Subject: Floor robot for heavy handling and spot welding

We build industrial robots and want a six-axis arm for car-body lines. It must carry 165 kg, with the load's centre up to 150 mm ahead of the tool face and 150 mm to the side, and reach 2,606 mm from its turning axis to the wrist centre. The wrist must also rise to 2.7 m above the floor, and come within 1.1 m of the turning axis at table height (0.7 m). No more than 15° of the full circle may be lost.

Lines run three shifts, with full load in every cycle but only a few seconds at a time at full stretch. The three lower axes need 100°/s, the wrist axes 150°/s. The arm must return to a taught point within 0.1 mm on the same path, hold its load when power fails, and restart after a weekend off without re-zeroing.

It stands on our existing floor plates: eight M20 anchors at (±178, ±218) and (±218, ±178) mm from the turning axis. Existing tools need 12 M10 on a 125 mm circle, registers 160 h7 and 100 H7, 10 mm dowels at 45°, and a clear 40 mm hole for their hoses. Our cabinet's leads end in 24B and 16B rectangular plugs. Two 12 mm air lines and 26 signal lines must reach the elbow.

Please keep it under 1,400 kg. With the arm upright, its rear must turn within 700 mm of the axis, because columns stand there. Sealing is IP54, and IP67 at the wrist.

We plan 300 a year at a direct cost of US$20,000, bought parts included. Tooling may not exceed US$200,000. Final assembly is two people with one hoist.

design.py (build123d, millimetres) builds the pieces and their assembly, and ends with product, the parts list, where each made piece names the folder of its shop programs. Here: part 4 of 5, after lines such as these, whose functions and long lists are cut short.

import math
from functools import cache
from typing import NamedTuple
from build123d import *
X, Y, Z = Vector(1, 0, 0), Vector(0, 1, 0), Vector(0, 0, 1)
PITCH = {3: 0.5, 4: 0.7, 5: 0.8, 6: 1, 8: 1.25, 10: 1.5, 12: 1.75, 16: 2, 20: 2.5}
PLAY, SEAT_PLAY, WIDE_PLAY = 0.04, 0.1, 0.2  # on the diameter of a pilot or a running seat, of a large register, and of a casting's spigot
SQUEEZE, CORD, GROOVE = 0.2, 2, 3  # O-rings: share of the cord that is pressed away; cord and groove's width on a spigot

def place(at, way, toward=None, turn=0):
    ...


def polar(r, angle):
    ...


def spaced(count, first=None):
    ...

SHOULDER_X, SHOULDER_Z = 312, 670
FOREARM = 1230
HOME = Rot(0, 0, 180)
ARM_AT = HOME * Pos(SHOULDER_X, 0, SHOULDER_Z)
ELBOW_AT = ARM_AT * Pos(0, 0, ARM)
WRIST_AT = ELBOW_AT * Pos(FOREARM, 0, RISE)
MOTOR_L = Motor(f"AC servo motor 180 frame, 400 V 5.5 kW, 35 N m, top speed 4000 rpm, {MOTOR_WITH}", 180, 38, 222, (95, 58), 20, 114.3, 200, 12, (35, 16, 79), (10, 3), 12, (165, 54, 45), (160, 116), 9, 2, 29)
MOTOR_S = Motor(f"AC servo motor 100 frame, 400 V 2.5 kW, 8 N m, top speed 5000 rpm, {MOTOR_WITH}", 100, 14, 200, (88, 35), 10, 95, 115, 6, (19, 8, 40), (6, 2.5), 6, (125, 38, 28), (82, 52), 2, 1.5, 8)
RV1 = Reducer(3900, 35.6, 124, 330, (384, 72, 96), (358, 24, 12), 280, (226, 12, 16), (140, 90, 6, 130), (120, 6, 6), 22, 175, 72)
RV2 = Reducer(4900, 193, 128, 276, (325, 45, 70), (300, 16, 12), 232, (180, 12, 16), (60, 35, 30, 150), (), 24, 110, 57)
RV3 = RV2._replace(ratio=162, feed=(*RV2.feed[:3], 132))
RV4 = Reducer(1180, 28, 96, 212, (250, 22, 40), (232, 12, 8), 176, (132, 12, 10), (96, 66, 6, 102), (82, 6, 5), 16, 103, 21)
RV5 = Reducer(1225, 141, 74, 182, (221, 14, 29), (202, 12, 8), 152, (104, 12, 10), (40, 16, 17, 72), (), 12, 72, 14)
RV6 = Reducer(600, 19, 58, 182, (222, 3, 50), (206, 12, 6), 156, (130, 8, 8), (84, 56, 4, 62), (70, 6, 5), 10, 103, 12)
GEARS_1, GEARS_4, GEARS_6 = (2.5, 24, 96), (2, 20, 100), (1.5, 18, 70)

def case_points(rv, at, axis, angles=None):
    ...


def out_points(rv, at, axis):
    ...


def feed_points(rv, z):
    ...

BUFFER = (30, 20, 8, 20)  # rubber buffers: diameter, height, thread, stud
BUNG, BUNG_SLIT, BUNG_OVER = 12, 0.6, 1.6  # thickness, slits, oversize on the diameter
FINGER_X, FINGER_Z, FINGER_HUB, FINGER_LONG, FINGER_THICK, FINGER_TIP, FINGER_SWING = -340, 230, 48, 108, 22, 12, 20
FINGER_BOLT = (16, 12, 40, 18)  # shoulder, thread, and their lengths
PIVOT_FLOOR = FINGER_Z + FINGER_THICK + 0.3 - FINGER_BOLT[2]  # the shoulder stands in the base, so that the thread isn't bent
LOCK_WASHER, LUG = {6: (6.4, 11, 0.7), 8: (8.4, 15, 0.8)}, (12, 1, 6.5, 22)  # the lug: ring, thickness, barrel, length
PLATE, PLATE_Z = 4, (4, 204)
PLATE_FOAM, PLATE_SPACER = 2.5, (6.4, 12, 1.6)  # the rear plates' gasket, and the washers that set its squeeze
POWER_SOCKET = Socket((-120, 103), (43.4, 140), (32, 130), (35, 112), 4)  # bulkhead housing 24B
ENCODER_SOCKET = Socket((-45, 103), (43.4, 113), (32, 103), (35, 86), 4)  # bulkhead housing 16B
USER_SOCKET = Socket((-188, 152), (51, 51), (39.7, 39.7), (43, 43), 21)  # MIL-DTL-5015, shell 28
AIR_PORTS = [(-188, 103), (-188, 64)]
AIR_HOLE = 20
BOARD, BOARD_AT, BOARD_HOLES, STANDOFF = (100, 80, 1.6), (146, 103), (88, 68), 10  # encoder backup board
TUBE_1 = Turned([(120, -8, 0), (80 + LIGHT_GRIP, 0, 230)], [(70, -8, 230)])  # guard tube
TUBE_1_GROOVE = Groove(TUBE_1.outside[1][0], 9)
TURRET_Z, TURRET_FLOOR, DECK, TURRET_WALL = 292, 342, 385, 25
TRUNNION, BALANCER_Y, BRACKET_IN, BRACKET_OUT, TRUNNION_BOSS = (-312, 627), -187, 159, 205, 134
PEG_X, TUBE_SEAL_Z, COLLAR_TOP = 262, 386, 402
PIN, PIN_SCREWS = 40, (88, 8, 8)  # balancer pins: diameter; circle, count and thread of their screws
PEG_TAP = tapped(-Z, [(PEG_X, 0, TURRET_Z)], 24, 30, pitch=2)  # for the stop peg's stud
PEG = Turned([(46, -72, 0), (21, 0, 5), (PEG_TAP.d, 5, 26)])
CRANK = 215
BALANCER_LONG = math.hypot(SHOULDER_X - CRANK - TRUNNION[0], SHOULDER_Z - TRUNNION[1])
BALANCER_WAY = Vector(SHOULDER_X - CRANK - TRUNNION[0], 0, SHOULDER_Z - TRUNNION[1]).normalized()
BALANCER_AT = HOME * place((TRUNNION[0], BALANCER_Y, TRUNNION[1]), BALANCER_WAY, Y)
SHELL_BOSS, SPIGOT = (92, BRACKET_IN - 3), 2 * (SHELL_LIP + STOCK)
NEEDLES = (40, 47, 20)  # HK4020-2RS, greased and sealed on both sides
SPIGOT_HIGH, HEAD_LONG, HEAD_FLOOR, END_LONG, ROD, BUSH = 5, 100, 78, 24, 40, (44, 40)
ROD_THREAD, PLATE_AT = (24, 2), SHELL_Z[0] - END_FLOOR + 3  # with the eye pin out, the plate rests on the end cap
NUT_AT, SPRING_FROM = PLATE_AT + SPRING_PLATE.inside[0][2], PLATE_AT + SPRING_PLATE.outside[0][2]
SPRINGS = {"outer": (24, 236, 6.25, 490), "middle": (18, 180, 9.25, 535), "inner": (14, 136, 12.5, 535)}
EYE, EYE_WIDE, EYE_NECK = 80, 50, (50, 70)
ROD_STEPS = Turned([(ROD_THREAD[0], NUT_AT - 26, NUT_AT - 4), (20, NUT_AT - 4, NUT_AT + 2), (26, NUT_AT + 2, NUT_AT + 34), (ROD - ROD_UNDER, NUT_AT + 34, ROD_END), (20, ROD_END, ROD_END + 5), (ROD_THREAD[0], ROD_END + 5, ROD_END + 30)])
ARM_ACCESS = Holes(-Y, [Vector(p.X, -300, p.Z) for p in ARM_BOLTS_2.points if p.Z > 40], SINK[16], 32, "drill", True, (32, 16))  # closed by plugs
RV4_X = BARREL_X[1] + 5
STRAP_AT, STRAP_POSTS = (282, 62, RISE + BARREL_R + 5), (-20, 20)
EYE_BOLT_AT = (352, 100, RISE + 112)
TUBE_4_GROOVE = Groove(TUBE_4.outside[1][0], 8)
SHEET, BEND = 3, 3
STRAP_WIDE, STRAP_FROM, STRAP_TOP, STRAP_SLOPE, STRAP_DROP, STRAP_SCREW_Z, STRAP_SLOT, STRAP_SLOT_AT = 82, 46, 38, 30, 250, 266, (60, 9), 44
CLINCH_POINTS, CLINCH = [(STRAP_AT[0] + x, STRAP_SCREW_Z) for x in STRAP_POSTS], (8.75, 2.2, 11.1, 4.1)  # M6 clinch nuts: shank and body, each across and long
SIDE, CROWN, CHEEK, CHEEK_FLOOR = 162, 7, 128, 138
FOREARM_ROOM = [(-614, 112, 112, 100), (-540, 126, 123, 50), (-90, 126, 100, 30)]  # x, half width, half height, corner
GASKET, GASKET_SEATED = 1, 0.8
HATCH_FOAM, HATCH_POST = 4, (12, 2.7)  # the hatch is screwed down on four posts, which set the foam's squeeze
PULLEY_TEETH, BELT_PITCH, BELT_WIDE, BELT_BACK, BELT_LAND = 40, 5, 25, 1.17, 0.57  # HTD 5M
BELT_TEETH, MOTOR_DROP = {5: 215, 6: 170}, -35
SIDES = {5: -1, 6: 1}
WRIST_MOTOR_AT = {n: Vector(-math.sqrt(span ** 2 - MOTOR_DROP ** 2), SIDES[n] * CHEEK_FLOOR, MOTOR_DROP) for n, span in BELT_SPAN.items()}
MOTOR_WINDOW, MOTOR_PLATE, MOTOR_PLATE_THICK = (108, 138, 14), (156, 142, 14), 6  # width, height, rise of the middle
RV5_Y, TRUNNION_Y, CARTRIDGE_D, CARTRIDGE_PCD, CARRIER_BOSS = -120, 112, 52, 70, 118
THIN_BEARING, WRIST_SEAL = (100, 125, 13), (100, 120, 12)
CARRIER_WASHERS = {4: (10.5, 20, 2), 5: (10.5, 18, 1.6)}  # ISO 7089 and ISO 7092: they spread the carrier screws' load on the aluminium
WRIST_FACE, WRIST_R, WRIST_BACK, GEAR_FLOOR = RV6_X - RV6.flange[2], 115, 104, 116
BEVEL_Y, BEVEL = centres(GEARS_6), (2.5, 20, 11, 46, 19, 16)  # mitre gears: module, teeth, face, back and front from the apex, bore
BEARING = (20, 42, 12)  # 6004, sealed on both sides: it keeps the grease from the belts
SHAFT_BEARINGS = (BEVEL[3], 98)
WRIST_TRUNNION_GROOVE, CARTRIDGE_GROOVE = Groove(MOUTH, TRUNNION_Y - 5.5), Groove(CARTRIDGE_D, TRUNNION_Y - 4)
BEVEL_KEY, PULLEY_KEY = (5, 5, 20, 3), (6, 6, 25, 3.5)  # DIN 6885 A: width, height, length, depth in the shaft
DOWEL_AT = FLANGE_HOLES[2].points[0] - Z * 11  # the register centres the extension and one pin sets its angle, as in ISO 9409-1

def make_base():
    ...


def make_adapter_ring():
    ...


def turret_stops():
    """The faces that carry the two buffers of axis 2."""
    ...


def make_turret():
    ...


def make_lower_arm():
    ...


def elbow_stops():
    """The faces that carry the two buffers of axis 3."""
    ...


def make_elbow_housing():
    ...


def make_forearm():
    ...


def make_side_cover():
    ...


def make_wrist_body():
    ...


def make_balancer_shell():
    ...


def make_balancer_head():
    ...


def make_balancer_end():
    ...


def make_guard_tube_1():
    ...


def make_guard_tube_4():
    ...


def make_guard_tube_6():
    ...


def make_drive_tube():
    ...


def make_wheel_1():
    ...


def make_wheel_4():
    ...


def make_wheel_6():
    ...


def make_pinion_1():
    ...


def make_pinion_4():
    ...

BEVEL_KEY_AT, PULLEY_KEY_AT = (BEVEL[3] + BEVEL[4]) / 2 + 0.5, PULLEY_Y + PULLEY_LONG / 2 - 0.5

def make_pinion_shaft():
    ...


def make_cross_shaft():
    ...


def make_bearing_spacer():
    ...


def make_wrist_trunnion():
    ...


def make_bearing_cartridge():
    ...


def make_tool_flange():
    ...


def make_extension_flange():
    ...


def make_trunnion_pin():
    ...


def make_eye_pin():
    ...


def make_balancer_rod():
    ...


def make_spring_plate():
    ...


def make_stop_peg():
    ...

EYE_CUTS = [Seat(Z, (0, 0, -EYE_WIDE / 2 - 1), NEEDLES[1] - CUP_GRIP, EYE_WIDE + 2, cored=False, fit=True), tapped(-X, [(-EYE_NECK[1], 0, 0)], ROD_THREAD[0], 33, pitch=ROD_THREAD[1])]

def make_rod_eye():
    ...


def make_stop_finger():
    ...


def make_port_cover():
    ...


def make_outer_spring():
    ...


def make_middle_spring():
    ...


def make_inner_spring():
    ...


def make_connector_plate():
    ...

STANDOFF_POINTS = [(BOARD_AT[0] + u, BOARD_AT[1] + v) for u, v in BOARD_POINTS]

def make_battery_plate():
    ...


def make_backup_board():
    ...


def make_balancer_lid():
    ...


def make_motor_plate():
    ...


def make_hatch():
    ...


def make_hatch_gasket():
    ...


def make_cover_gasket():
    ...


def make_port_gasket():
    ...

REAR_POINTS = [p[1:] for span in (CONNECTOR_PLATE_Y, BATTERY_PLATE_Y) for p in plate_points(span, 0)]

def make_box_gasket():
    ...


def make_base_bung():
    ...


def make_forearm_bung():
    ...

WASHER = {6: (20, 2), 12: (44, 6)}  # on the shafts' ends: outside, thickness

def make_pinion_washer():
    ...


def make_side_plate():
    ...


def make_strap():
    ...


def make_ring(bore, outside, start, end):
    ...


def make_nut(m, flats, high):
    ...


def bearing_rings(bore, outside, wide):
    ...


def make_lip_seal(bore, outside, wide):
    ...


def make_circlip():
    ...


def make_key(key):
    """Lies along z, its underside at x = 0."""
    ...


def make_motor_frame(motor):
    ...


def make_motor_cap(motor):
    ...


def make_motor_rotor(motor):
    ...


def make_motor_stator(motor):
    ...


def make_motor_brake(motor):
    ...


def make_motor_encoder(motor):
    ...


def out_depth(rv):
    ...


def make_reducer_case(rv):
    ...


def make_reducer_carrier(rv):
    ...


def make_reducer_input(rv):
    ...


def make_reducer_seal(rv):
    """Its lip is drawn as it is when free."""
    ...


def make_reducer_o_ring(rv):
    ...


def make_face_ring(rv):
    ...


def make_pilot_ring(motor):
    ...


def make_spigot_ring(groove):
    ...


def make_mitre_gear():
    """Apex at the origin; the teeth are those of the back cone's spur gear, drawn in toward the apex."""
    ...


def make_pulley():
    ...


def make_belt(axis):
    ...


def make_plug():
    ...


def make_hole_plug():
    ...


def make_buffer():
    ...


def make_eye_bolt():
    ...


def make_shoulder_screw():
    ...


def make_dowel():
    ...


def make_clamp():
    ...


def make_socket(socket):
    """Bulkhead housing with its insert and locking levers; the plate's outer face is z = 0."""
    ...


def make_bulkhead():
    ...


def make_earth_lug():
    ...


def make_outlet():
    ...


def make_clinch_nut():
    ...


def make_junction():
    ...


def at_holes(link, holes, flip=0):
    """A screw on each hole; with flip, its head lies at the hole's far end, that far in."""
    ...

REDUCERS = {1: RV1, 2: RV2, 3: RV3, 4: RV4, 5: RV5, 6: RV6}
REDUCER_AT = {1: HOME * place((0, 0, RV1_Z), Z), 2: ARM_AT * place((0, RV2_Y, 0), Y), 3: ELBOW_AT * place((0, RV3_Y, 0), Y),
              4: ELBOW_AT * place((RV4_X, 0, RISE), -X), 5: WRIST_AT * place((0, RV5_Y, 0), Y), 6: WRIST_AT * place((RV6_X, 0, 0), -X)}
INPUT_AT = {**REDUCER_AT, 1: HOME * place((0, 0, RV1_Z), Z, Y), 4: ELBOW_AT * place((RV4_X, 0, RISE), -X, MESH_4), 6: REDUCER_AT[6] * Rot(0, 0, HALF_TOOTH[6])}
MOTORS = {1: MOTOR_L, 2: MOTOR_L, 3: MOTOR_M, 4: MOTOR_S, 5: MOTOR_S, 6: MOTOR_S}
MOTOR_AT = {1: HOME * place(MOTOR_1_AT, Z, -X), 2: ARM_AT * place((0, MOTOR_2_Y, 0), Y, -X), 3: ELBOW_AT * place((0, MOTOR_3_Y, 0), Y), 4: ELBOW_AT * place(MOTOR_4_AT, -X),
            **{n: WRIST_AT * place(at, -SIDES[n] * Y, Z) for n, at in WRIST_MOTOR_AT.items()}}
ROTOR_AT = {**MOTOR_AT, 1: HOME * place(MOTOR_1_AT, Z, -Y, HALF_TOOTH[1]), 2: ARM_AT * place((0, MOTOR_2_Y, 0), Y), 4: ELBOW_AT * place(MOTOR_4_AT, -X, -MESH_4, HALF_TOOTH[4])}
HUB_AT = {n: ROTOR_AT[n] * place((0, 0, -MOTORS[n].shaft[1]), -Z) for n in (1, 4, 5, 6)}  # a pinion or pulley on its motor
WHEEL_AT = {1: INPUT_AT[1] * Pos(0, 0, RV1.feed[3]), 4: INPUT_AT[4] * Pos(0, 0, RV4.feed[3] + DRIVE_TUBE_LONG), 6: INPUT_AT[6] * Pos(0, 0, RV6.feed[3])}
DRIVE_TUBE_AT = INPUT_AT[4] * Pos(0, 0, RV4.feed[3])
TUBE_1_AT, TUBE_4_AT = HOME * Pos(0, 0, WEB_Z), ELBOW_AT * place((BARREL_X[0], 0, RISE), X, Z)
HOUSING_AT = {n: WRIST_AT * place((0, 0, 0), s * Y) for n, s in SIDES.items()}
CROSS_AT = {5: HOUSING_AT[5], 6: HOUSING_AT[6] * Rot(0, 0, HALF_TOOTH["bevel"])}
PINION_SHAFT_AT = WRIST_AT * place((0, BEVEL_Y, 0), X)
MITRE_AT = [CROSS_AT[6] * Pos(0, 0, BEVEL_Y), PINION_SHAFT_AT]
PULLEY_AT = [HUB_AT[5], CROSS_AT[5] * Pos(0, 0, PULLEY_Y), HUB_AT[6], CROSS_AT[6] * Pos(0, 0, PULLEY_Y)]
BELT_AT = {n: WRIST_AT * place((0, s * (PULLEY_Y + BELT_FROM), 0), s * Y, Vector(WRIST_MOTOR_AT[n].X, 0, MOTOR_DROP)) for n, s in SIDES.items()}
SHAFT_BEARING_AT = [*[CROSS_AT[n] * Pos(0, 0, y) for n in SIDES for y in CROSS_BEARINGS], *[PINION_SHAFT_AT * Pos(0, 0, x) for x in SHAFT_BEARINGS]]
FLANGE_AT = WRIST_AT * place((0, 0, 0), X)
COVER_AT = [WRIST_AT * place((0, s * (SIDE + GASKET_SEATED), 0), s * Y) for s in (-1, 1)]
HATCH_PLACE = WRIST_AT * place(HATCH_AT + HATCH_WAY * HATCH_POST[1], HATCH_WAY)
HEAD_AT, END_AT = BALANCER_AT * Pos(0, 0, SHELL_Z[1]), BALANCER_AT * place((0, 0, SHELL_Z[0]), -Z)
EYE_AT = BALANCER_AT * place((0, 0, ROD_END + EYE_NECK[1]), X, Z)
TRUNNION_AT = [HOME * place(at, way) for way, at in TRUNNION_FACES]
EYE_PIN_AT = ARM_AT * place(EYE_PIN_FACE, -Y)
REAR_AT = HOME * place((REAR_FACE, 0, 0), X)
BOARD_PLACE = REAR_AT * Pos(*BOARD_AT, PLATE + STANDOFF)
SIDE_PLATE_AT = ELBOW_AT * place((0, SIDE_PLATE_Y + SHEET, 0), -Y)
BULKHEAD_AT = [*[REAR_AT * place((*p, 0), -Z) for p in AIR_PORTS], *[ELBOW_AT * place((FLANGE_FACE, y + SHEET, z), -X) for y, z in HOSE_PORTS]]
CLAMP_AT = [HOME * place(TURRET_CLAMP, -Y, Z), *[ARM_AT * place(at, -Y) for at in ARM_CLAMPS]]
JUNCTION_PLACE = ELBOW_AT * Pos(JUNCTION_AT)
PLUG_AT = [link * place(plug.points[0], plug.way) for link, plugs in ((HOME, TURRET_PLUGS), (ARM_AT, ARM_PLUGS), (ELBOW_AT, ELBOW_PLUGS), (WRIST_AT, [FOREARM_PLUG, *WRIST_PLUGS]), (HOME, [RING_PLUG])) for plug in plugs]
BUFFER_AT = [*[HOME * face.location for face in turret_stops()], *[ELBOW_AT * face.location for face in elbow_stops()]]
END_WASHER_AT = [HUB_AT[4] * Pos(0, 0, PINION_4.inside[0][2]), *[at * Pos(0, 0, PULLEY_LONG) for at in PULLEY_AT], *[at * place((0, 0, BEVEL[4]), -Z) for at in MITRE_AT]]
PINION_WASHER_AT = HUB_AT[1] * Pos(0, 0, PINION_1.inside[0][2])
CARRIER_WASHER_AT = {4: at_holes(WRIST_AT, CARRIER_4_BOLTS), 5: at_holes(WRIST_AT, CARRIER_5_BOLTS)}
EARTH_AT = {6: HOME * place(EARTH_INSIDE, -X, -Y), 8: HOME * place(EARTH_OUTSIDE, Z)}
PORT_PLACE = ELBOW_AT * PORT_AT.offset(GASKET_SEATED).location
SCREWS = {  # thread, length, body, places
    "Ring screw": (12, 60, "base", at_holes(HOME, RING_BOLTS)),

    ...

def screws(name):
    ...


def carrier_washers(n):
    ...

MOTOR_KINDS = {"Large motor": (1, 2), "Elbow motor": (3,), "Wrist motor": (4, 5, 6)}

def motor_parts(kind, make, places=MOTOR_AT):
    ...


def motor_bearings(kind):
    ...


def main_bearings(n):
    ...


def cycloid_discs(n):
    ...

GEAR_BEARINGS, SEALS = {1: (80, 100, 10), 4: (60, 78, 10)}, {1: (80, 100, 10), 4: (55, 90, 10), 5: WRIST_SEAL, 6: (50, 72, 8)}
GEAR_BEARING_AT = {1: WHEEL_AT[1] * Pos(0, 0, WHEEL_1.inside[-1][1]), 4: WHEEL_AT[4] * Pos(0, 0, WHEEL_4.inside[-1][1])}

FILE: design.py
PIVOT_BEARING_AT = HOUSING_AT[6] * Pos(0, 0, CHEEK_FLOOR - THIN_BEARING[2])

if __name__ == "__main__":
    cover, gasket, motor_plate, trunnion_pin, cross_shaft = make_side_cover(), make_cover_gasket(), make_motor_plate(), make_trunnion_pin(), make_cross_shaft()
    assembly = Compound(children=[
        HOME * make_base(),  # Base-1
        HOME * make_adapter_ring(),  # Adapter ring-1
        TUBE_1_AT * make_guard_tube_1(),  # Guard tube 1-1
        HOME * Pos(FINGER_X, 0, FINGER_Z) * make_stop_finger(),  # Stop finger-1
        HOME * Pos(FINGER_X, 0, PIVOT_FLOOR) * make_shoulder_screw(),  # Finger pivot-1
        REAR_AT * make_connector_plate(),  # Connector plate-1
        REAR_AT * make_battery_plate(),  # Battery plate-1
        BOARD_PLACE * make_backup_board(),  # Backup board-1
        *[REAR_AT * Pos(*p, PLATE) * make_nut(3, 5.5, STANDOFF) for p in STANDOFF_POINTS],  # Standoff
        REAR_AT * place((*POWER_SOCKET.at, 0), -Z) * make_socket(POWER_SOCKET),  # Power socket-1
        REAR_AT * place((*ENCODER_SOCKET.at, 0), -Z) * make_socket(ENCODER_SOCKET),  # Encoder socket-1
        REAR_AT * place((*USER_SOCKET.at, 0), -Z) * make_socket(USER_SOCKET),  # User socket-1
        *[at * make_bulkhead() for at in BULKHEAD_AT[:-1]],  # Bulkhead union
        EARTH_AT[6] * make_ring(*LOCK_WASHER[6][:2], 0, LOCK_WASHER[6][2]),  # Inner earth washer-1
        EARTH_AT[6] * Pos(0, 0, LOCK_WASHER[6][2]) * make_earth_lug(),  # Earth lug-1
        EARTH_AT[8] * make_ring(*LOCK_WASHER[8][:2], 0, LOCK_WASHER[8][2]),  # Outer earth washer-1
        BULKHEAD_AT[-1] * make_outlet(),  # User outlet-1
        *[at * Pos(0, 0, -(PLATE if k < len(AIR_PORTS) else SHEET) - 3) * make_nut(AIR_HOLE, 24, 3) for k, at in enumerate(BULKHEAD_AT)],  # Bulkhead nut
        REAR_AT * Pos(0, 0, PLATE + (PLATE_SPACER[2] - PLATE_FOAM) / 2) * make_box_gasket(),  # Box gasket-1
        *[REAR_AT * Pos(*p, PLATE) * make_ring(*PLATE_SPACER[:2], 0, PLATE_SPACER[2]) for p in REAR_POINTS],  # Plate spacer
        TUBE_1_AT * Pos(0, 0, TUBE_1.inside[0][1] + 1) * make_base_bung(),  # Base bung-1
        FLANGE_AT * Pos(0, 0, FOREARM_ROOM[0][0] - BUNG) * make_forearm_bung(),  # Forearm bung-1
        TUBE_1_AT * make_spigot_ring(TUBE_1_GROOVE),  # Tube 1 O-ring-1
        TUBE_4_AT * make_spigot_ring(TUBE_4_GROOVE),  # Tube 4 O-ring-1
        HOUSING_AT[5] * make_spigot_ring(CARTRIDGE_GROOVE),  # Cartridge O-ring-1
        HOUSING_AT[6] * make_spigot_ring(WRIST_TRUNNION_GROOVE),  # Trunnion O-ring-1
        *[MOTOR_AT[n] * make_pilot_ring(MOTOR_L) for n in (1, 2, 3)],  # Large pilot O-ring
        MOTOR_AT[4] * make_pilot_ring(MOTOR_S),  # Small pilot O-ring-1
        HOME * make_turret(),  # Turret-1
        HOME * Pos(PEG_X, 0, TURRET_Z) * make_stop_peg(),  # Stop peg-1
        WHEEL_AT[1] * make_wheel_1(),  # Wheel 1-1
        HUB_AT[1] * make_pinion_1(),  # Pinion 1-1
        PINION_WASHER_AT * make_pinion_washer(),  # Pinion washer-1
        GEAR_BEARING_AT[1] * bearing_rings(*GEAR_BEARINGS[1])[0],  # Gear 1 bearing inner-1
        GEAR_BEARING_AT[1] * bearing_rings(*GEAR_BEARINGS[1])[1],  # Gear 1 bearing outer-1
        HOME * place((0, 0, TUBE_SEAL_Z), -Z) * make_lip_seal(*SEALS[1]),  # Tube 1 seal-1
        BALANCER_AT * make_balancer_shell(),  # Balancer shell-1
        HEAD_AT * make_balancer_head(),  # Balancer head-1
        END_AT * make_balancer_end(),  # Balancer end-1
        END_AT * Pos(0, 0, END_LONG) * make_balancer_lid(),  # Balancer lid-1
        HEAD_AT * make_ring(ROD + 0.08, BUSH[0], HEAD_LONG - BUSH[1], HEAD_LONG),  # Rod bush-1
        BALANCER_AT * make_balancer_rod(),  # Balancer rod-1
        BALANCER_AT * Pos(0, 0, PLATE_AT) * make_spring_plate(),  # Spring plate-1
        BALANCER_AT * Pos(0, 0, NUT_AT - 21) * make_nut(ROD_THREAD[0], 36, 21),  # Rod nut-1
        BALANCER_AT * Pos(0, 0, SPRING_FROM) * make_outer_spring(),  # Outer spring-1
        BALANCER_AT * Pos(0, 0, SPRING_FROM) * make_middle_spring(),  # Middle spring-1
        BALANCER_AT * Pos(0, 0, SPRING_FROM) * make_inner_spring(),  # Inner spring-1
        EYE_AT * make_rod_eye(),  # Rod eye-1
        *[BALANCER_AT * place((s * (SHELL_BOSS[1] - NEEDLES[2] - 3), 0, 0), s * X) * make_ring(PIN + PLAY, NEEDLES[1], 0, NEEDLES[2]) for s in (1, -1)],  # Needle bearing
        *[EYE_AT * Pos(0, 0, z) * make_ring(PIN + PLAY, NEEDLES[1], 0, NEEDLES[2]) for z in (-EYE_WIDE / 2 + 2, EYE_WIDE / 2 - NEEDLES[2] - 2)],  # Needle bearing
        *[at * trunnion_pin for at in TRUNNION_AT],  # Trunnion pin
        EYE_PIN_AT * make_eye_pin(),  # Eye pin-1
        ARM_AT * make_lower_arm(),  # Lower arm-1
        *[at * make_hole_plug() for at in at_holes(ARM_AT, ARM_ACCESS)],  # Hole plug
        *[at * make_clamp() for at in CLAMP_AT],  # Conduit clamp
        ELBOW_AT * make_elbow_housing(),  # Elbow housing-1
        DRIVE_TUBE_AT * make_drive_tube(),  # Drive tube-1
        WHEEL_AT[4] * make_wheel_4(),  # Wheel 4-1
        HUB_AT[4] * make_pinion_4(),  # Pinion 4-1
        GEAR_BEARING_AT[4] * bearing_rings(*GEAR_BEARINGS[4])[0],  # Gear 4 bearing inner-1
        GEAR_BEARING_AT[4] * bearing_rings(*GEAR_BEARINGS[4])[1],  # Gear 4 bearing outer-1
        TUBE_4_AT * make_guard_tube_4(),  # Guard tube 4-1
        SIDE_PLATE_AT * make_side_plate(),  # Side plate-1
        ELBOW_AT * place((STRAP_AT[0], STRAP_FROM, STRAP_AT[2]), Z, Y) * make_strap(),  # Strap-1
        *[SIDE_PLATE_AT * Pos(*p, SHEET) * make_clinch_nut() for p in CLINCH_POINTS],  # Clinch nut
        PORT_PLACE * make_port_cover(),  # Port cover-1
        PORT_PLACE * Pos(0, 0, -(GASKET + GASKET_SEATED) / 2) * make_port_gasket(),  # Port gasket-1
        ELBOW_AT * Pos(EYE_BOLT_AT) * make_eye_bolt(),  # Eye bolt-1
        JUNCTION_PLACE * make_junction(),  # Junction box-1
        *[at * make_plug() for at in PLUG_AT],  # Grease plug
        *[at * make_buffer() for at in BUFFER_AT],  # Buffer
        WRIST_AT * make_forearm(),  # Forearm-1
        WRIST_AT * place((RV4_X - FOREARM + SEALS[4][2], 0, 0), -X) * make_lip_seal(*SEALS[4]),  # Tube 4 seal-1
        *carrier_washers(4),  # Carrier 4 washer
        *carrier_washers(5),  # Carrier 5 washer
        *[at * cover for at in COVER_AT],  # Side cover
        *[at * Pos(0, 0, -(GASKET + GASKET_SEATED) / 2) * gasket for at in COVER_AT],  # Cover gasket
        HATCH_PLACE * make_hatch(),  # Hatch-1
        HATCH_PLACE * Pos(0, 0, -(HATCH_FOAM + HATCH_POST[1]) / 2) * make_hatch_gasket(),  # Hatch gasket-1
        *[WRIST_AT * place(at + Y * MOTOR_PLATE_THICK * (SIDES[n] > 0), -Y) * motor_plate for n, at in WRIST_MOTOR_AT.items()],  # Motor plate
        *[at * make_pulley() for at in PULLEY_AT],  # Pulley
        BELT_AT[5] * make_belt(5),  # Belt 5-1
        BELT_AT[6] * make_belt(6),  # Belt 6-1
        HOUSING_AT[5] * make_bearing_cartridge(),  # Bearing cartridge-1
        HOUSING_AT[6] * make_wrist_trunnion(),  # Wrist trunnion-1
        PIVOT_BEARING_AT * bearing_rings(*THIN_BEARING)[0],  # Pivot bearing inner-1
        PIVOT_BEARING_AT * bearing_rings(*THIN_BEARING)[1],  # Pivot bearing outer-1
        HOUSING_AT[6] * Pos(0, 0, TRUNNION_Y + 1) * make_lip_seal(*SEALS[5]),  # Pivot seal-1
        *[at * cross_shaft for at in CROSS_AT.values()],  # Cross shaft
        *[at * bearing_rings(*BEARING)[0] for at in SHAFT_BEARING_AT],  # Shaft bearing inner
        *[at * bearing_rings(*BEARING)[1] for at in SHAFT_BEARING_AT],  # Shaft bearing outer
        *[at * Pos(0, 0, BEARING[2]) * make_circlip() for at in SHAFT_BEARING_AT[1::2]],  # Circlip
        *[at * Pos(BEVEL[5] / 2 - BEVEL_KEY[3], 0, BEVEL_KEY_AT) * make_key(BEVEL_KEY) for at in (CROSS_AT[5] * Pos(0, 0, BEVEL_Y), *MITRE_AT)],  # Gear key
        *[at * Pos(MOTOR_S.shaft[0] / 2 - PULLEY_KEY[3], 0, PULLEY_KEY_AT) * make_key(PULLEY_KEY) for at in CROSS_AT.values()],  # Pulley key
        *[at * make_ring(6.4, WASHER[6][0], 0, WASHER[6][1]) for at in END_WASHER_AT],  # End washer
        WRIST_AT * make_wrist_body(),  # Wrist body-1
        *[at * make_mitre_gear() for at in MITRE_AT],  # Mitre gear
        PINION_SHAFT_AT * make_pinion_shaft(),  # Pinion shaft-1
        PINION_SHAFT_AT * Pos(0, 0, SHAFT_BEARINGS[0] + BEARING[2]) * make_bearing_spacer(),  # Bearing spacer-1
        WHEEL_AT[6] * make_wheel_6(),  # Wheel 6-1
        FLANGE_AT * Pos(0, 0, GEAR_FLOOR - SEALS[6][2]) * make_lip_seal(*SEALS[6]),  # Tube 6 seal-1
        FLANGE_AT * make_guard_tube_6(),  # Guard tube 6-1
        FLANGE_AT * make_tool_flange(),  # Tool flange-1
        FLANGE_AT * Pos(DOWEL_AT) * make_dowel(),  # Dowel-1
        FLANGE_AT * make_extension_flange(),  # Extension flange-1
        *motor_parts("Large motor", make_motor_frame),  # Large motor frame
        *motor_parts("Large motor", make_motor_cap),  # Large motor cap
        *motor_parts("Large motor", make_motor_stator),  # Large motor stator
        *motor_parts("Large motor", make_motor_brake),  # Large motor brake
        *motor_parts("Large motor", make_motor_encoder),  # Large motor encoder
        *motor_parts("Large motor", make_motor_rotor, ROTOR_AT),  # Large motor rotor
        *motor_bearings("Large motor"),  # Large motor bearing
        *motor_parts("Elbow motor", make_motor_frame),  # Elbow motor frame
        *motor_parts("Elbow motor", make_motor_cap),  # Elbow motor cap
        *motor_parts("Elbow motor", make_motor_stator),  # Elbow motor stator
        *motor_parts("Elbow motor", make_motor_brake),  # Elbow motor brake
        *motor_parts("Elbow motor", make_motor_encoder),  # Elbow motor encoder
        *motor_parts("Elbow motor", make_motor_rotor, ROTOR_AT),  # Elbow motor rotor
        *motor_bearings("Elbow motor"),  # Elbow motor bearing
        *motor_parts("Wrist motor", make_motor_frame),  # Wrist motor frame
        *motor_parts("Wrist motor", make_motor_cap),  # Wrist motor cap
        *motor_parts("Wrist motor", make_motor_stator),  # Wrist motor stator
        *motor_parts("Wrist motor", make_motor_brake),  # Wrist motor brake
        *motor_parts("Wrist motor", make_motor_encoder),  # Wrist motor encoder
        *motor_parts("Wrist motor", make_motor_rotor, ROTOR_AT),  # Wrist motor rotor
        *motor_bearings("Wrist motor"),  # Wrist motor bearing
        REDUCER_AT[1] * make_reducer_case(RV1),  # Reducer 1 case-1
        REDUCER_AT[1] * make_reducer_carrier(RV1),  # Reducer 1 carrier-1
        REDUCER_AT[1] * make_reducer_seal(RV1),  # Reducer 1 seal-1
        REDUCER_AT[1] * make_reducer_o_ring(RV1),  # Reducer 1 O-ring-1
        REDUCER_AT[1] * make_face_ring(RV1),  # Reducer 1 face ring-1
        INPUT_AT[1] * make_reducer_input(RV1),  # Reducer 1 input-1
        *main_bearings(1),  # Reducer 1 main bearing
        *cycloid_discs(1),  # Reducer 1 disc
        REDUCER_AT[2] * make_reducer_case(RV2),  # Reducer 2 case-1
        REDUCER_AT[2] * make_reducer_carrier(RV2),  # Reducer 2 carrier-1
        REDUCER_AT[2] * make_reducer_seal(RV2),  # Reducer 2 seal-1
        REDUCER_AT[2] * make_reducer_o_ring(RV2),  # Reducer 2 O-ring-1
        REDUCER_AT[2] * make_face_ring(RV2),  # Reducer 2 face ring-1
        INPUT_AT[2] * make_reducer_input(RV2),  # Reducer 2 input-1
        *main_bearings(2),  # Reducer 2 main bearing
        *cycloid_discs(2),  # Reducer 2 disc
        REDUCER_AT[3] * make_reducer_case(RV3),  # Reducer 3 case-1
        REDUCER_AT[3] * make_reducer_carrier(RV3),  # Reducer 3 carrier-1
        REDUCER_AT[3] * make_reducer_seal(RV3),  # Reducer 3 seal-1
        REDUCER_AT[3] * make_reducer_o_ring(RV3),  # Reducer 3 O-ring-1
        REDUCER_AT[3] * make_face_ring(RV3),  # Reducer 3 face ring-1
        INPUT_AT[3] * make_reducer_input(RV3),  # Reducer 3 input-1
        *main_bearings(3),  # Reducer 3 main bearing
        *cycloid_discs(3),  # Reducer 3 disc
        REDUCER_AT[4] * make_reducer_case(RV4),  # Reducer 4 case-1
        REDUCER_AT[4] * make_reducer_carrier(RV4),  # Reducer 4 carrier-1
        REDUCER_AT[4] * make_reducer_seal(RV4),  # Reducer 4 seal-1
        REDUCER_AT[4] * make_reducer_o_ring(RV4),  # Reducer 4 O-ring-1
        REDUCER_AT[4] * make_face_ring(RV4),  # Reducer 4 face ring-1
        INPUT_AT[4] * make_reducer_input(RV4),  # Reducer 4 input-1
        *main_bearings(4),  # Reducer 4 main bearing
        *cycloid_discs(4),  # Reducer 4 disc
        REDUCER_AT[5] * make_reducer_case(RV5),  # Reducer 5 case-1
        REDUCER_AT[5] * make_reducer_carrier(RV5),  # Reducer 5 carrier-1
        REDUCER_AT[5] * make_reducer_seal(RV5),  # Reducer 5 seal-1
        REDUCER_AT[5] * make_reducer_o_ring(RV5),  # Reducer 5 O-ring-1
        REDUCER_AT[5] * make_face_ring(RV5),  # Reducer 5 face ring-1
        INPUT_AT[5] * make_reducer_input(RV5),  # Reducer 5 input-1
        *main_bearings(5),  # Reducer 5 main bearing
        *cycloid_discs(5),  # Reducer 5 disc
        REDUCER_AT[6] * make_reducer_case(RV6),  # Reducer 6 case-1
        REDUCER_AT[6] * make_reducer_carrier(RV6),  # Reducer 6 carrier-1
        REDUCER_AT[6] * make_reducer_seal(RV6),  # Reducer 6 seal-1
        REDUCER_AT[6] * make_reducer_o_ring(RV6),  # Reducer 6 O-ring-1
        REDUCER_AT[6] * make_face_ring(RV6),  # Reducer 6 face ring-1
        INPUT_AT[6] * make_reducer_input(RV6),  # Reducer 6 input-1
        *main_bearings(6),  # Reducer 6 main bearing
        *cycloid_discs(6),  # Reducer 6 disc
        *screws("Ring screw"),  # Ring screw
        *screws("Carrier 1 screw"),  # Carrier 1 screw
        *screws("Tube 1 screw"),  # Tube 1 screw
        *screws("Rear plate screw"),  # Rear plate screw
        *screws("Outer earth screw"),  # Outer earth screw
        *screws("Inner earth screw"),  # Inner earth screw
        *screws("Socket screw"),  # Socket screw
        *screws("Standoff screw"),  # Standoff screw
        *screws("Board screw"),  # Board screw
        *screws("Wheel 1 screw"),  # Wheel 1 screw
        *screws("Turret screw"),  # Turret screw
        *screws("Motor 1 screw"),  # Motor 1 screw
        *screws("Pinion 1 screw"),  # Pinion 1 screw
        *screws("Case 2 screw"),  # Case 2 screw
        *screws("Motor 2 screw"),  # Motor 2 screw
        *screws("Trunnion screw"),  # Trunnion screw
        *screws("Turret clamp screw"),  # Turret clamp screw
        *screws("Head screw"),  # Head screw
        *screws("End screw"),  # End screw
        *screws("Lid screw"),  # Lid screw
        *screws("Carrier 2 screw"),  # Carrier 2 screw
        *screws("Carrier 3 screw"),  # Carrier 3 screw
        *screws("Eye pin screw"),  # Eye pin screw
        *screws("Arm clamp screw"),  # Arm clamp screw
        *screws("Case 3 screw"),  # Case 3 screw
        *screws("Motor 3 screw"),  # Motor 3 screw
        *screws("Case 4 screw"),  # Case 4 screw
        *screws("Motor 4 screw"),  # Motor 4 screw
        *screws("Tube 4 screw"),  # Tube 4 screw
        *screws("Side plate screw"),  # Side plate screw
        *screws("Strap top screw"),  # Strap top screw
        *screws("Strap side screw"),  # Strap side screw
        *screws("Port screw"),  # Port screw
        *screws("Junction screw"),  # Junction screw
        *screws("Drive tube screw"),  # Drive tube screw
        *screws("Wheel 4 screw"),  # Wheel 4 screw

        *screws("Carrier 4 screw"),  # Carrier 4 screw
        *screws("Carrier 5 screw"),  # Carrier 5 screw
        *screws("Cartridge screw"),  # Cartridge screw
        *screws("Cover screw"),  # Cover screw
        *screws("Hatch screw"),  # Hatch screw
        *screws("Case 5 screw"),  # Case 5 screw
        *screws("Case 6 screw"),  # Case 6 screw
        *screws("Wrist trunnion screw"),  # Wrist trunnion screw
        *screws("Wheel 6 screw"),  # Wheel 6 screw
        *screws("Flange screw"),  # Flange screw
        *screws("Extension screw"),  # Extension screw
        *screws("Pinion 4 screw"),  # Pinion 4 screw
        *screws("Shaft screw"),  # Shaft screw
        *screws("Motor 5 screw"),  # Motor 5 screw
        *screws("Motor 6 screw"),  # Motor 6 screw
        *screws("Plate 5 screw"),  # Plate 5 screw
        *screws("Plate 6 screw"),  # Plate 6 screw
    ])

    # ============================================================ product
    def world(link, point):
        return [round(v, 3) for v in (link * Pos(Vector(point))).position]

    def heading(link, way):
        return [round(v, 5) for v in (link * Pos(Vector(way))).position - link.position]

    def some(name, *numbers):
        return [f"{name}-{k}" for k in numbers]

    def one(*names):
        return [f"{name}-1" for name in names]

    def every(name):
        return some(name, *range(1, len(SCREWS[name][3]) + 1))

    def washers(n):
        return some(f"Carrier {n} washer", *range(1, len(CARRIER_WASHER_AT[n]) + 1))

    def motor(n, *parts):
        kind = next(kind for kind, axes in MOTOR_KINDS.items() if n in axes)
        k = MOTOR_KINDS[kind].index(n) + 1
        return [copy for part in parts or ("frame", "cap", "stator", "brake", "encoder", "bearing") for copy in some(f"{kind} {part}", *((2 * k - 1, 2 * k) if part == "bearing" else (k,)))]

    def case(n):
        return one(f"Reducer {n} case", f"Reducer {n} seal", f"Reducer {n} O-ring") + some(f"Reducer {n} main bearing", 1, 2)

    def carrier(n):
        return one(f"Reducer {n} carrier", f"Reducer {n} face ring") + some(f"Reducer {n} disc", 1, 2)

    def reducer(n):
        return case(n) + carrier(n) + one(f"Reducer {n} input")

    def thread(d, start, end, pitch=0, male=False):
        return {"male": male, "d": d, "pitch": pitch or PITCH[d], "from": [round(v, 3) for v in Vector(start)], "to": [round(v, 3) for v in Vector(end)]}

    def made(name, material, finish, **words):
        return {name: {"folder": name.lower().replace(" ", "_"), "material": material, "finish": finish, **words}}

    def bought(name, what, finish="steel", material="steel", **words):
        return {name: {"bought": what, "material": material, "finish": finish, **words}}

    IRON, PAINT, GEAR_STEEL, C45, TOUGH, MILD = "ductile iron", "white paint", "case-hardening steel 16MnCr5", "steel C45", "alloy steel 42CrMo4", "mild steel S235"
    RUBBER = dict(finish="black rubber", material="rubber NBR")
    pieces = {}
    for name in ("Base", "Adapter ring", "Turret", "Lower arm", "Elbow housing", "Wrist body", "Balancer shell", "Balancer head", "Balancer end"):
        pieces |= made(name, IRON, PAINT)
    for name in ("Forearm", "Side cover"):
        pieces |= made(name, "aluminium A356", PAINT)
    for name in ("Wheel 1", "Wheel 4", "Wheel 6", "Pinion 1", "Pinion 4", "Pinion shaft", "Trunnion pin", "Eye pin"):
        pieces |= made(name, GEAR_STEEL, "steel")
    for name in ("Guard tube 1", "Guard tube 4", "Guard tube 6", "Drive tube", "Bearing spacer", "Wrist trunnion", "Bearing cartridge", "Spring plate", "Rod eye", "Stop finger", "Tool flange"):
        pieces |= made(name, C45, "zinc steel" if name in ("Rod eye", "Stop finger", "Tool flange") else "blackened steel" if "Guard" in name else "steel")
    for name in ("Connector plate", "Battery plate", "Balancer lid", "Side plate", "Strap"):
        pieces |= made(name, MILD, PAINT)
    pieces |= made("Motor plate", MILD, "zinc steel") | made("Cross shaft", TOUGH, "steel") | made("Balancer rod", TOUGH, "chrome") | made("Backup board", "FR4", "green plastic")
    pieces |= made("Hatch", "aluminium 5052-H32", PAINT) | made("Port cover", "aluminium 6061-T6", PAINT) | made("Extension flange", "aluminium 7075-T6", "aluminium")
    pieces |= made("Stop peg", TOUGH, "zinc steel") | made("Pinion washer", MILD, "blackened steel")
    for name in ("Cover gasket", "Port gasket", "Base bung", "Forearm bung"):
        pieces |= made(name, "rubber NBR", "black rubber")
    for name in ("Hatch gasket", "Box gasket"):  # closed cells
        pieces |= made(name, "foam", "black rubber")
    COILS = [f"{which.capitalize()} spring" for which in SPRINGS]
    for name in COILS:
        pieces |= made(name, "spring steel", "blackened steel")
    pieces["Stop peg"]["threads"] = [thread(PEG.outside[-1][0], *[Z * z for z in PEG.outside[-1][1:]], PEG_TAP.pitch, True)]
    pieces["Turret"]["threads"] = [thread(PEG_TAP.d, PEG_TAP.points[0], PEG_TAP.points[0] + Z * PEG_TAP.depth, PEG_TAP.pitch)]
    pieces["Balancer rod"]["threads"] = [thread(d, Z * start, Z * end, ROD_THREAD[1], True) for d, start, end in (ROD_STEPS.outside[0], ROD_STEPS.outside[-1])]
    pieces["Rod eye"]["threads"] = [thread(ROD_THREAD[0], EYE_CUTS[1].points[0], EYE_CUTS[1].points[0] + X * EYE_CUTS[1].depth, ROD_THREAD[1])]
    for name, (m, length, _, _) in SCREWS.items():
        pieces[name] = {"bought": f"ISO4762 M{m}x{length}"}
    for kind, axes in MOTOR_KINDS.items():
        unit = MOTORS[axes[0]]
        shell = "black paint" if unit.ribs > 2 else "light grey paint"
        for part, finish, material, share in (("frame", shell, "aluminium", 0.2), ("cap", "black plastic", "aluminium", 0.012), ("stator", "copper", "steel", 0.42), ("rotor", "steel", "steel", 0.23),
                                              ("brake", "blackened steel", "steel", 0.1), ("encoder", "green plastic", "PBT-GF30", 0.008), ("bearing", "steel", "steel", 0.015)):
            pieces |= bought(f"{kind} {part}", unit.name, finish, material, grams=round(1000 * unit.kg * share))
        pieces[f"{kind} rotor"]["threads"] = [thread(unit.end_screw, (0, 0, -unit.shaft[2]), (0, 0, 2.5 * unit.end_screw - unit.shaft[2]))]
    for n, rv in REDUCERS.items():
        for part, share in (("case", 0.33), ("carrier", 0.38), ("input", 0.05), ("main bearing", 0.04), ("disc", 0.08)):
            pieces |= bought(f"Reducer {n} {part}", rv.name, PAINT if part == "case" and n > 4 else "steel", grams=round(1000 * rv.kg * share))
        pieces |= bought(f"Reducer {n} seal", rv.name, **RUBBER, grams=60) | bought(f"Reducer {n} O-ring", rv.name, **RUBBER, grams=5) | bought(f"Reducer {n} face ring", rv.name, **RUBBER, grams=3)
        pieces[f"Reducer {n} carrier"]["threads"] = [thread(rv.out_screws[2], p, p + Z * out_depth(rv)) for p in out_points(rv, (0, 0, 0), "Z")]
        if rv.feed_screws:
            pieces[f"Reducer {n} input"]["threads"] = [thread(rv.feed_screws[2], p, p - Z * 2.5 * rv.feed_screws[2]) for p in feed_points(rv, rv.feed[3])]
    pieces["Reducer 1 case"]["threads"] = [thread(RV1.case_screws[2], p, p - Z * (RV1.flange[2] - RV1.flange[1])) for p in case_points(RV1, (0, 0, RV1.flange[2]), "Z", spaced(24, 0))]
    for name, what in (("Gear 1 bearing", "thin section bearing 80 x 100 x 10, radial, clearance C4"), ("Gear 4 bearing", "thin section bearing 60 x 78 x 10, radial, clearance C4"),
                       ("Pivot bearing", "thin section bearing 100 x 125 x 13, radial, clearance C4, sealed"), ("Shaft bearing", "BEARING 6004")):  # the 6004 is a 2RS
        pieces |= {f"{name} {ring}": {"bought": what} if what.startswith("BEARING") else bought(name, what)[name] for ring in ("inner", "outer")}
    for name, n in (("Tube 1 seal", 1), ("Tube 4 seal", 4), ("Pivot seal", 5), ("Tube 6 seal", 6)):
        pieces |= bought(name, "rotary shaft seal {} x {} x {}, type A, nbr".format(*SEALS[n]), **RUBBER)
    for name, groove in (("Tube 1", TUBE_1_GROOVE), ("Tube 4", TUBE_4_GROOVE), ("Cartridge", CARTRIDGE_GROOVE), ("Trunnion", WRIST_TRUNNION_GROOVE)):
        pieces |= bought(f"{name} O-ring", f"O-ring {math.floor(groove.bottom - 0.4)} x {CORD}, nbr", **RUBBER)
    for name, unit in (("Large", MOTOR_L), ("Small", MOTOR_S)):
        pieces |= bought(f"{name} pilot O-ring", f"O-ring {math.floor(unit.pilot)} x {unit.cord}, nbr", **RUBBER)
    for n in SIDES:
        pieces |= bought(f"Belt {n}", f"timing belt round-tooth 5 mm, 25 wide, endless, {BELT_TEETH[n] * BELT_PITCH} long, {BELT_TEETH[n]} teeth", "black rubber", "rubber", flexible=True)
    pieces |= bought("Pulley", "timing pulley HTD 5M, 40 teeth, 25 mm belt, bore 19, keyway", "aluminium", "aluminium")
    pieces |= bought("Mitre gear", "mitre gear module 2.5, 20 teeth, hardened, bore 16, keyway")
    pieces |= bought("Gear key", "feather key 5 x 5 x 20, round ends") | bought("Pulley key", "feather key 6 x 6 x 25, round ends")
    pieces |= bought("Circlip", "bore circlip DIN 472 42 x 1.75, groove 44.5 x 1.85", "blackened steel", "spring steel", flexible=True)
    pieces |= bought("End washer", "large washer 6.4 x 20 x 2")
    for n, sizes in CARRIER_WASHERS.items():
        pieces |= bought(f"Carrier {n} washer", "hardened washer {} x {} x {}, 300 HV".format(*sizes), "zinc steel")
    pieces |= bought("Needle bearing", "drawn cup needle bearing HK4020-2RS, 40 x 47 x 20, sealed") | bought("Rod bush", "bronze slide bush, bore 40, outside 44, 40 long", "bronze", "phosphor bronze")
    pieces |= bought("Rod nut", "prevailing torque nut M24x2, class 10", threads=[thread(ROD_THREAD[0], (0, 0, 0), (0, 0, 21), ROD_THREAD[1])])
    pieces |= bought("Finger pivot", "shoulder screw ISO 7379 16 x 40, M12", "blackened steel", threads=[thread(FINGER_BOLT[1], (0, 0, 0), (0, 0, -FINGER_BOLT[3]), male=True)])
    pieces |= bought("Standoff", "hexagon standoff M3 x 10, tapped through", "brass", "brass", threads=[thread(3, (0, 0, 0), (0, 0, STANDOFF))])
    pieces |= bought("Power socket", "heavy-duty connector 24B, bulkhead housing, modular insert 690 V: 9 contacts of 40 A, 24 of 16 A, and PE", "dark grey paint", "aluminium", grams=520)
    pieces |= bought("Encoder socket", "heavy-duty connector 16B, bulkhead housing, 40 contacts 250 V 10 A", "dark grey paint", "aluminium", grams=380)
    pieces |= bought("User socket", "square-flange panel socket, 26 contacts 250 V 5 A", "dark grey paint", "aluminium", grams=110)
    pieces |= bought("Bulkhead union", "push-in bulkhead union M20x1.5, 12 mm tube, 10 bar", "nickel", "brass", threads=[thread(AIR_HOLE, (0, 0, 0), (0, 0, -14), 1.5, True)])
    pieces |= bought("User outlet", "round panel socket M20x1.5, 26 contacts 50 V 2 A", "nickel", "brass", threads=[thread(AIR_HOLE, (0, 0, 0), (0, 0, -14), 1.5, True)])
    pieces |= bought("Inner earth washer", "serrated lock washer DIN 6798 A, M6", "zinc steel") | bought("Outer earth washer", "serrated lock washer DIN 6798 A, M8", "zinc steel")
    pieces |= bought("Earth lug", "crimp ring terminal lug M6, 6 mm2, tinned", "nickel", "copper")
    pieces |= bought("Clinch nut", "knurled self-clinching nut M6, for a hole of 8.75", "zinc steel", threads=[thread(6, (0, 0, -CLINCH[1]), (0, 0, CLINCH[3]))]) | {"Plate spacer": {"bought": "ISO7089 M6"}}
    pieces |= bought("Bulkhead nut", "hex lock nut M20x1.5, 24 across flats, 3 high", "nickel", "brass", threads=[thread(AIR_HOLE, (0, 0, 0), (0, 0, 3), 1.5)])
    pieces |= bought("Conduit clamp", "block clamp DIN 3015, group 5, for 42 mm", "black plastic", "PA6") | bought("Junction box", "moulded harness junction box, IP67, with two air ways of 12 mm", "dark grey plastic", "PA6", grams=260)
    pieces |= bought("Grease plug", "screw plug DIN908 M12x1.5, steel, hexagon socket 6", "zinc steel", threads=[thread(12, (0, 0, 0), (0, 0, -12), 1.5, True)])
    pieces |= bought("Hole plug", "ribbed rubber blanking plug for a 25 mm hole", "white rubber", "rubber EPDM") | {"Dowel": {"bought": "ISO2338 10x20"}}
    pieces |= bought("Buffer", "rubber buffer 30 x 20 with M8 stud", "black rubber", "rubber NR", threads=[thread(BUFFER[2], (0, 0, 0), (0, 0, -BUFFER[3]), male=True)])
    pieces |= bought("Eye bolt", "forged lifting eye with M12 stud", "zinc steel", threads=[thread(12, (0, 0, 0), (0, 0, -20), male=True)])

    def fastened(washer):
        return some("End washer", washer) + some("Shaft screw", washer - 1)

    bodies = {
        "base": carrier(1) + one("Base", "Gear 1 bearing inner") + some("Grease plug", 15),
        "stop finger": one("Stop finger"),
        "turret": case(1) + motor(1) + case(2) + motor(2) + one("Turret", "Stop peg", "Tube 1 seal", "Conduit clamp") + some("Buffer", 1, 2) + some("Trunnion pin", 1, 2) + some("Grease plug", 1, 2, 3) + some("Large pilot O-ring", 1, 2),
        "centre gear 1": one("Reducer 1 input", "Wheel 1", "Gear 1 bearing outer"),
        "rotor 1": motor(1, "rotor") + one("Pinion 1", "Pinion washer"),
        "rotor 2": motor(2, "rotor") + one("Reducer 2 input"),
        "balancer": one("Balancer shell", "Balancer head", "Balancer end", "Balancer lid", "Rod bush", *COILS) + some("Needle bearing", 1, 2),
        "balancer rod": one("Balancer rod", "Spring plate", "Rod nut", "Rod eye") + some("Needle bearing", 3, 4),
        "arm": carrier(2) + carrier(3) + one("Lower arm", "Eye pin") + some("Hole plug", 1, 2, 3, 4) + some("Conduit clamp", 2, 3) + some("Grease plug", 4, 5),
        "elbow": case(3) + motor(3) + case(4) + motor(4) + one("Elbow housing", "Guard tube 4", "Gear 4 bearing inner", "Side plate", "Strap", "Port cover", "Eye bolt", "Junction box")
        + one("Port gasket", "User outlet", "Tube 4 O-ring", "Small pilot O-ring") + some("Large pilot O-ring", 3) + some("Clinch nut", 1, 2)
        + some("Grease plug", 6, 7) + some("Buffer", 3, 4) + some("Bulkhead union", 3, 4) + some("Bulkhead nut", 3, 4, 5),
        "rotor 3": motor(3, "rotor") + one("Reducer 3 input"),
        "centre gear 4": one("Reducer 4 input", "Drive tube", "Wheel 4", "Gear 4 bearing outer"),
        "rotor 4": motor(4, "rotor") + one("Pinion 4", "End washer"),
        "forearm": carrier(4) + carrier(5) + motor(5) + motor(6) + one("Forearm", "Tube 4 seal", "Hatch", "Hatch gasket", "Belt 5", "Belt 6", "Bearing cartridge", "Pivot bearing outer", "Pivot seal", "Circlip")
        + some("Side cover", 1, 2) + some("Cover gasket", 1, 2) + some("Motor plate", 1, 2) + some("Shaft bearing outer", 1, 2) + some("Grease plug", 8) + one("Forearm bung", "Cartridge O-ring") + washers(4) + washers(5),
        "rotor 5": motor(5, "rotor") + some("Pulley", 1) + fastened(2),
        "cross shaft 5": one("Reducer 5 input", "Cross shaft", "Gear key", "Pulley key") + some("Shaft bearing inner", 1, 2) + some("Pulley", 2) + fastened(3),
        "rotor 6": motor(6, "rotor") + some("Pulley", 3) + fastened(4),
        "wrist": case(5) + case(6) + one("Wrist body", "Wrist trunnion", "Pivot bearing inner", "Tube 6 seal") + some("Shaft bearing outer", 3, 4, 5, 6) + some("Circlip", 2, 3) + some("Grease plug", 9, 10, 11, 12, 13, 14) + one("Trunnion O-ring"),
        "cross shaft 6": some("Cross shaft", 2) + some("Gear key", 2) + some("Pulley key", 2) + some("Shaft bearing inner", 3, 4) + some("Pulley", 4) + fastened(5) + some("Mitre gear", 1) + fastened(6),
        "pinion shaft": one("Pinion shaft", "Bearing spacer") + some("Gear key", 3) + some("Shaft bearing inner", 5, 6) + some("Mitre gear", 2) + fastened(7),
        "centre gear 6": one("Reducer 6 input", "Wheel 6"),
        "flange": carrier(6) + one("Tool flange", "Extension flange", "Guard tube 6", "Dowel"),
    }
    for name, (_, _, body, _) in SCREWS.items():
        if body:
            bodies[body] += every(name)

    def hinge(name, on, moves, link, at, axis, span=None, **words):
        return {"name": name, "type": "hinge", "on": on, "moves": moves, "at": world(link, at), "axis": heading(link, axis), **({"range": span} if span else {}), **words}

    def follows(joint, drive, ratio, between, **words):
        return {"follows": joint, "drive": drive, "ratio": ratio, "between": between, **words}

    RATIOS = {1: RV1.ratio * GEARS_1[2] / GEARS_1[1], 2: RV2.ratio, 3: RV3.ratio, 4: RV4.ratio * GEARS_4[2] / GEARS_4[1], 5: RV5.ratio, 6: RV6.ratio * GEARS_6[2] / GEARS_6[1]}
    MOTOR_TORQUE, EFFICIENCY, OVERLOAD = {1: 35, 2: 35, 3: 35, 4: 8, 5: 8, 6: 8}, 0.86, 2.5
    RATED = {n: min(round(MOTOR_TORQUE[n] * RATIOS[n] * EFFICIENCY), REDUCERS[n].torque) for n in MOTORS}
    SPEEDS = {1: 130, 2: 110, 3: 130, 4: 175, 5: 170, 6: 280}
    A2_RANGE = [-64, 76]
    STROKE = math.ceil(math.dist(TRUNNION, (SHOULDER_X - polar(CRANK, A2_RANGE[1])[0], SHOULDER_Z + polar(CRANK, A2_RANGE[1])[1])) - BALANCER_LONG) + 2

    def put(copies, way, travel, link=HOME):
        return {"put": [copies] if isinstance(copies, str) else copies, "from": heading(link, way), "travel": travel}

    def moved(copies, *moves):
        return {"put": [copies] if isinstance(copies, str) else copies, "path": [heading(HOME, m) for m in moves]}

    def group(name, first, *steps):
        return {"group": name, "steps": [{"put": [first] if isinstance(first, str) else first}, *steps]}

    def rings(name, k=1):
        return some(f"{name} inner", k) + some(f"{name} outer", k)

    def stretched(name):
        return {"put": [name], "in_place": "opened"}

    def shaft_end(washer, way):
        return [put(f"End washer-{washer}", way, 60), put(f"Shaft screw-{washer - 1}", way, 60)]

    def cross_shaft_group(n):
        """A cross shaft with its bearings, built into its housing."""
        k, way = (1, -Y) if n == 5 else (2, Y)
        key_way = Vector(heading(HOME, heading(CROSS_AT[n], X)))
        return [group(f"shaft {n}", f"Cross shaft-{k}", put(rings("Shaft bearing", 2 * k - 1), -way, 60), put(rings("Shaft bearing", 2 * k), way, 60), put([f"Gear key-{k}", f"Pulley key-{k}"], key_way, 30)),
                group(f"housing {n}", "Bearing cartridge-1" if n == 5 else "Wrist trunnion-1", *([put(rings("Pivot bearing"), -way, 60)] if n == 6 else []),
                      stretched("Cartridge O-ring-1" if n == 5 else "Trunnion O-ring-1"), put(f"@shaft {n}", way, 90), put(f"Circlip-{k}", way, 60),
                      *([put("Mitre gear-1", -way, 50), *shaft_end(6, -way)] if n == 6 else []))]

    def wrist_motor(n):
        k, way = (1, -Y) if n == 5 else (2, Y)
        return [group(f"motor {n}", motor(n) + motor(n, "rotor"), put(f"Motor plate-{k}", way, 60), put(every(f"Motor {n} screw"), -way, 260)),
                put(f"@motor {n}", way, 300), put(every(f"Plate {n} screw"), way, 70), group(f"belt {n}", some("Pulley", 2 * k - 1, 2 * k), {"put": [f"Belt {n}-1"], "in_place": "wound"}),
                put(f"@belt {n}", way, 60), *shaft_end(2 * k, way), *shaft_end(2 * k + 1, way)]  # both pulleys go on with the belt between their flanges and the motor slid in; then it is tightened

    ALONG = BALANCER_WAY
    order = [
        {"put": ["Base-1"]},
        group("tube 1", "Guard tube 1-1", stretched("Tube 1 O-ring-1"), put("Base bung-1", -Z, 30)),
        group("axis 1", "Adapter ring-1", put(reducer(1), Z, 120), put(every("Carrier 1 screw"), -Z, 80), put("@tube 1", -Z, 260), put(every("Tube 1 screw"), -Z, 50), put("Grease plug-15", -Z, 50)),
        put("@axis 1", Z, 80), put(every("Ring screw"), Z, 200), put("Wheel 1-1", Z, 100), put(every("Wheel 1 screw"), Z, 100), put(rings("Gear 1 bearing"), Z, 70),
        put("Stop finger-1", Z, 60), put("Finger pivot-1", Z, 80), put("Outer earth washer-1", Z, 300), put("Outer earth screw-1", Z, 300),
        *[put(copy, -X, 80) for copy in one("Inner earth washer", "Earth lug", "Inner earth screw")],
        group("turret", "Turret-1", put("Stop peg-1", -Z, 50), put("Tube 1 seal-1", -Z, 200), put(some("Grease plug", 1, 2, 3), Z, 520), put("Large pilot O-ring-1", Z, 520), put("Large pilot O-ring-2", Y, 260),
              *[put(f"Buffer-{k}", face.z_dir, 200) for k, face in zip((1, 2), turret_stops())]),
        put("@turret", Z, 150), put(every("Turret screw"), Z, 600),
        group("motor 1", motor(1) + motor(1, "rotor"), put("Pinion 1-1", -Z, 90), put("Pinion washer-1", -Z, 30), put("Pinion 1 screw-1", -Z, 50)),
        put("@motor 1", Z, 560), put(every("Motor 1 screw"), Z, 480),
        put(reducer(2), -Y, 420), put(every("Case 2 screw"), -Y, 420), put(motor(2) + motor(2, "rotor"), Y, 300), put(every("Motor 2 screw"), Y, 320),
        put("Lower arm-1", -Y, 400), put(every("Carrier 2 screw"), -Y, 360), put(some("Hole plug", 1, 2, 3, 4), -Y, 120), put(some("Grease plug", 4, 5), -Y, 320),
        group("rod", "Balancer rod-1", put("Spring plate-1", -ALONG, 80), put("Rod nut-1", -ALONG, 50), *[put(copy, ALONG, 560) for copy in one(*COILS[::-1])]),
        group("head", "Balancer head-1", put("Rod bush-1", ALONG, 60)),
        group("eye", "Rod eye-1", put("Needle bearing-3", -Y, 50), put("Needle bearing-4", Y, 50)),
        group("balancer", "Balancer shell-1", put("Needle bearing-1", Y, 50), put("Needle bearing-2", -Y, 50), put("Balancer end-1", -ALONG, 40), put(every("End screw"), -ALONG, 60), put("@rod", ALONG, 480),
              put("@head", ALONG, 170), put(every("Head screw"), ALONG, 160), put("@eye", ALONG, 60), put("Balancer lid-1", -ALONG, 30), put(every("Lid screw"), -ALONG, 30)),
        moved("@balancer", -ALONG * 40 + Z * 30, -ALONG * 900 + Z * 500),
        put("Trunnion pin-1", Y, 320), put("Trunnion pin-2", -Y, 100), put(every("Trunnion screw")[:8], Y, 320), put(every("Trunnion screw")[8:], -Y, 60), put("Eye pin-1", -Y, 300), put(every("Eye pin screw"), -Y, 200),
        group("gear 4", reducer(4), put("Drive tube-1", -X, 40), put(every("Drive tube screw"), -X, 240), put("Wheel 4-1", -X, 40), put(every("Wheel 4 screw"), -X, 50), put(rings("Gear 4 bearing"), -X, 40)),
        group("motor 4", motor(4) + motor(4, "rotor"), put("Pinion 4-1", X, 60), put("End washer-1", X, 30), put("Pinion 4 screw-1", X, 40)),
        group("tube 4", "Guard tube 4-1", stretched("Tube 4 O-ring-1")),
        group("side plate", "Side plate-1", put(some("Clinch nut", 1, 2), -Y, 70), put(some("Bulkhead union", 3, 4) + one("User outlet"), -X, 50), put(some("Bulkhead nut", 3, 4, 5), X, 230)),
        group("elbow", "Elbow housing-1", put(reducer(3), -Y, 220), put(every("Case 3 screw"), -Y, 140), put("Large pilot O-ring-3", Y, 200), put(motor(3) + motor(3, "rotor"), Y, 260), put(every("Motor 3 screw"), Y, 320),
              put("@gear 4", X, 360), put(every("Case 4 screw"), X, 80), put("@tube 4", -X, 840), put(every("Tube 4 screw"), -X, 460), put("Small pilot O-ring-1", -X, 460), put("@motor 4", -X, 520), put(every("Motor 4 screw"), -X, 460),
              put("Junction box-1", Z, 200), put(every("Junction screw"), Z, 200), put("Grease plug-6", Z, 50), put("Grease plug-7", -Z, 40), put("Eye bolt-1", Z, 100),
              *[put(f"Buffer-{k}", face.z_dir, 160) for k, face in zip((3, 4), elbow_stops())], put("Port gasket-1", Y, 200), put("Port cover-1", Y, 200), put(every("Port screw"), Y, 200), put("@side plate", Y, 160), put(every("Side plate screw"), Y, 160),
              put("Strap-1", Z, 160), put(every("Strap top screw"), Z, 50), put(every("Strap side screw"), Y, 150)),
        put("@elbow", Y, 200), put(every("Carrier 3 screw"), -Y, 320),
        group("forearm", "Forearm-1", put("Tube 4 seal-1", -X, 30), put("Pivot seal-1", Y, 70), put("Grease plug-8", Z, 40), put("Forearm bung-1", X, 800)),
        put("@forearm", X, 100), put(washers(4), X, 800), put(every("Carrier 4 screw"), X, 800),
        group("pinion", "Pinion shaft-1", put(rings("Shaft bearing", 6), -X, 110), put("Bearing spacer-1", -X, 100), put(rings("Shaft bearing", 5), -X, 60), put("Gear key-3", Y, 30)),
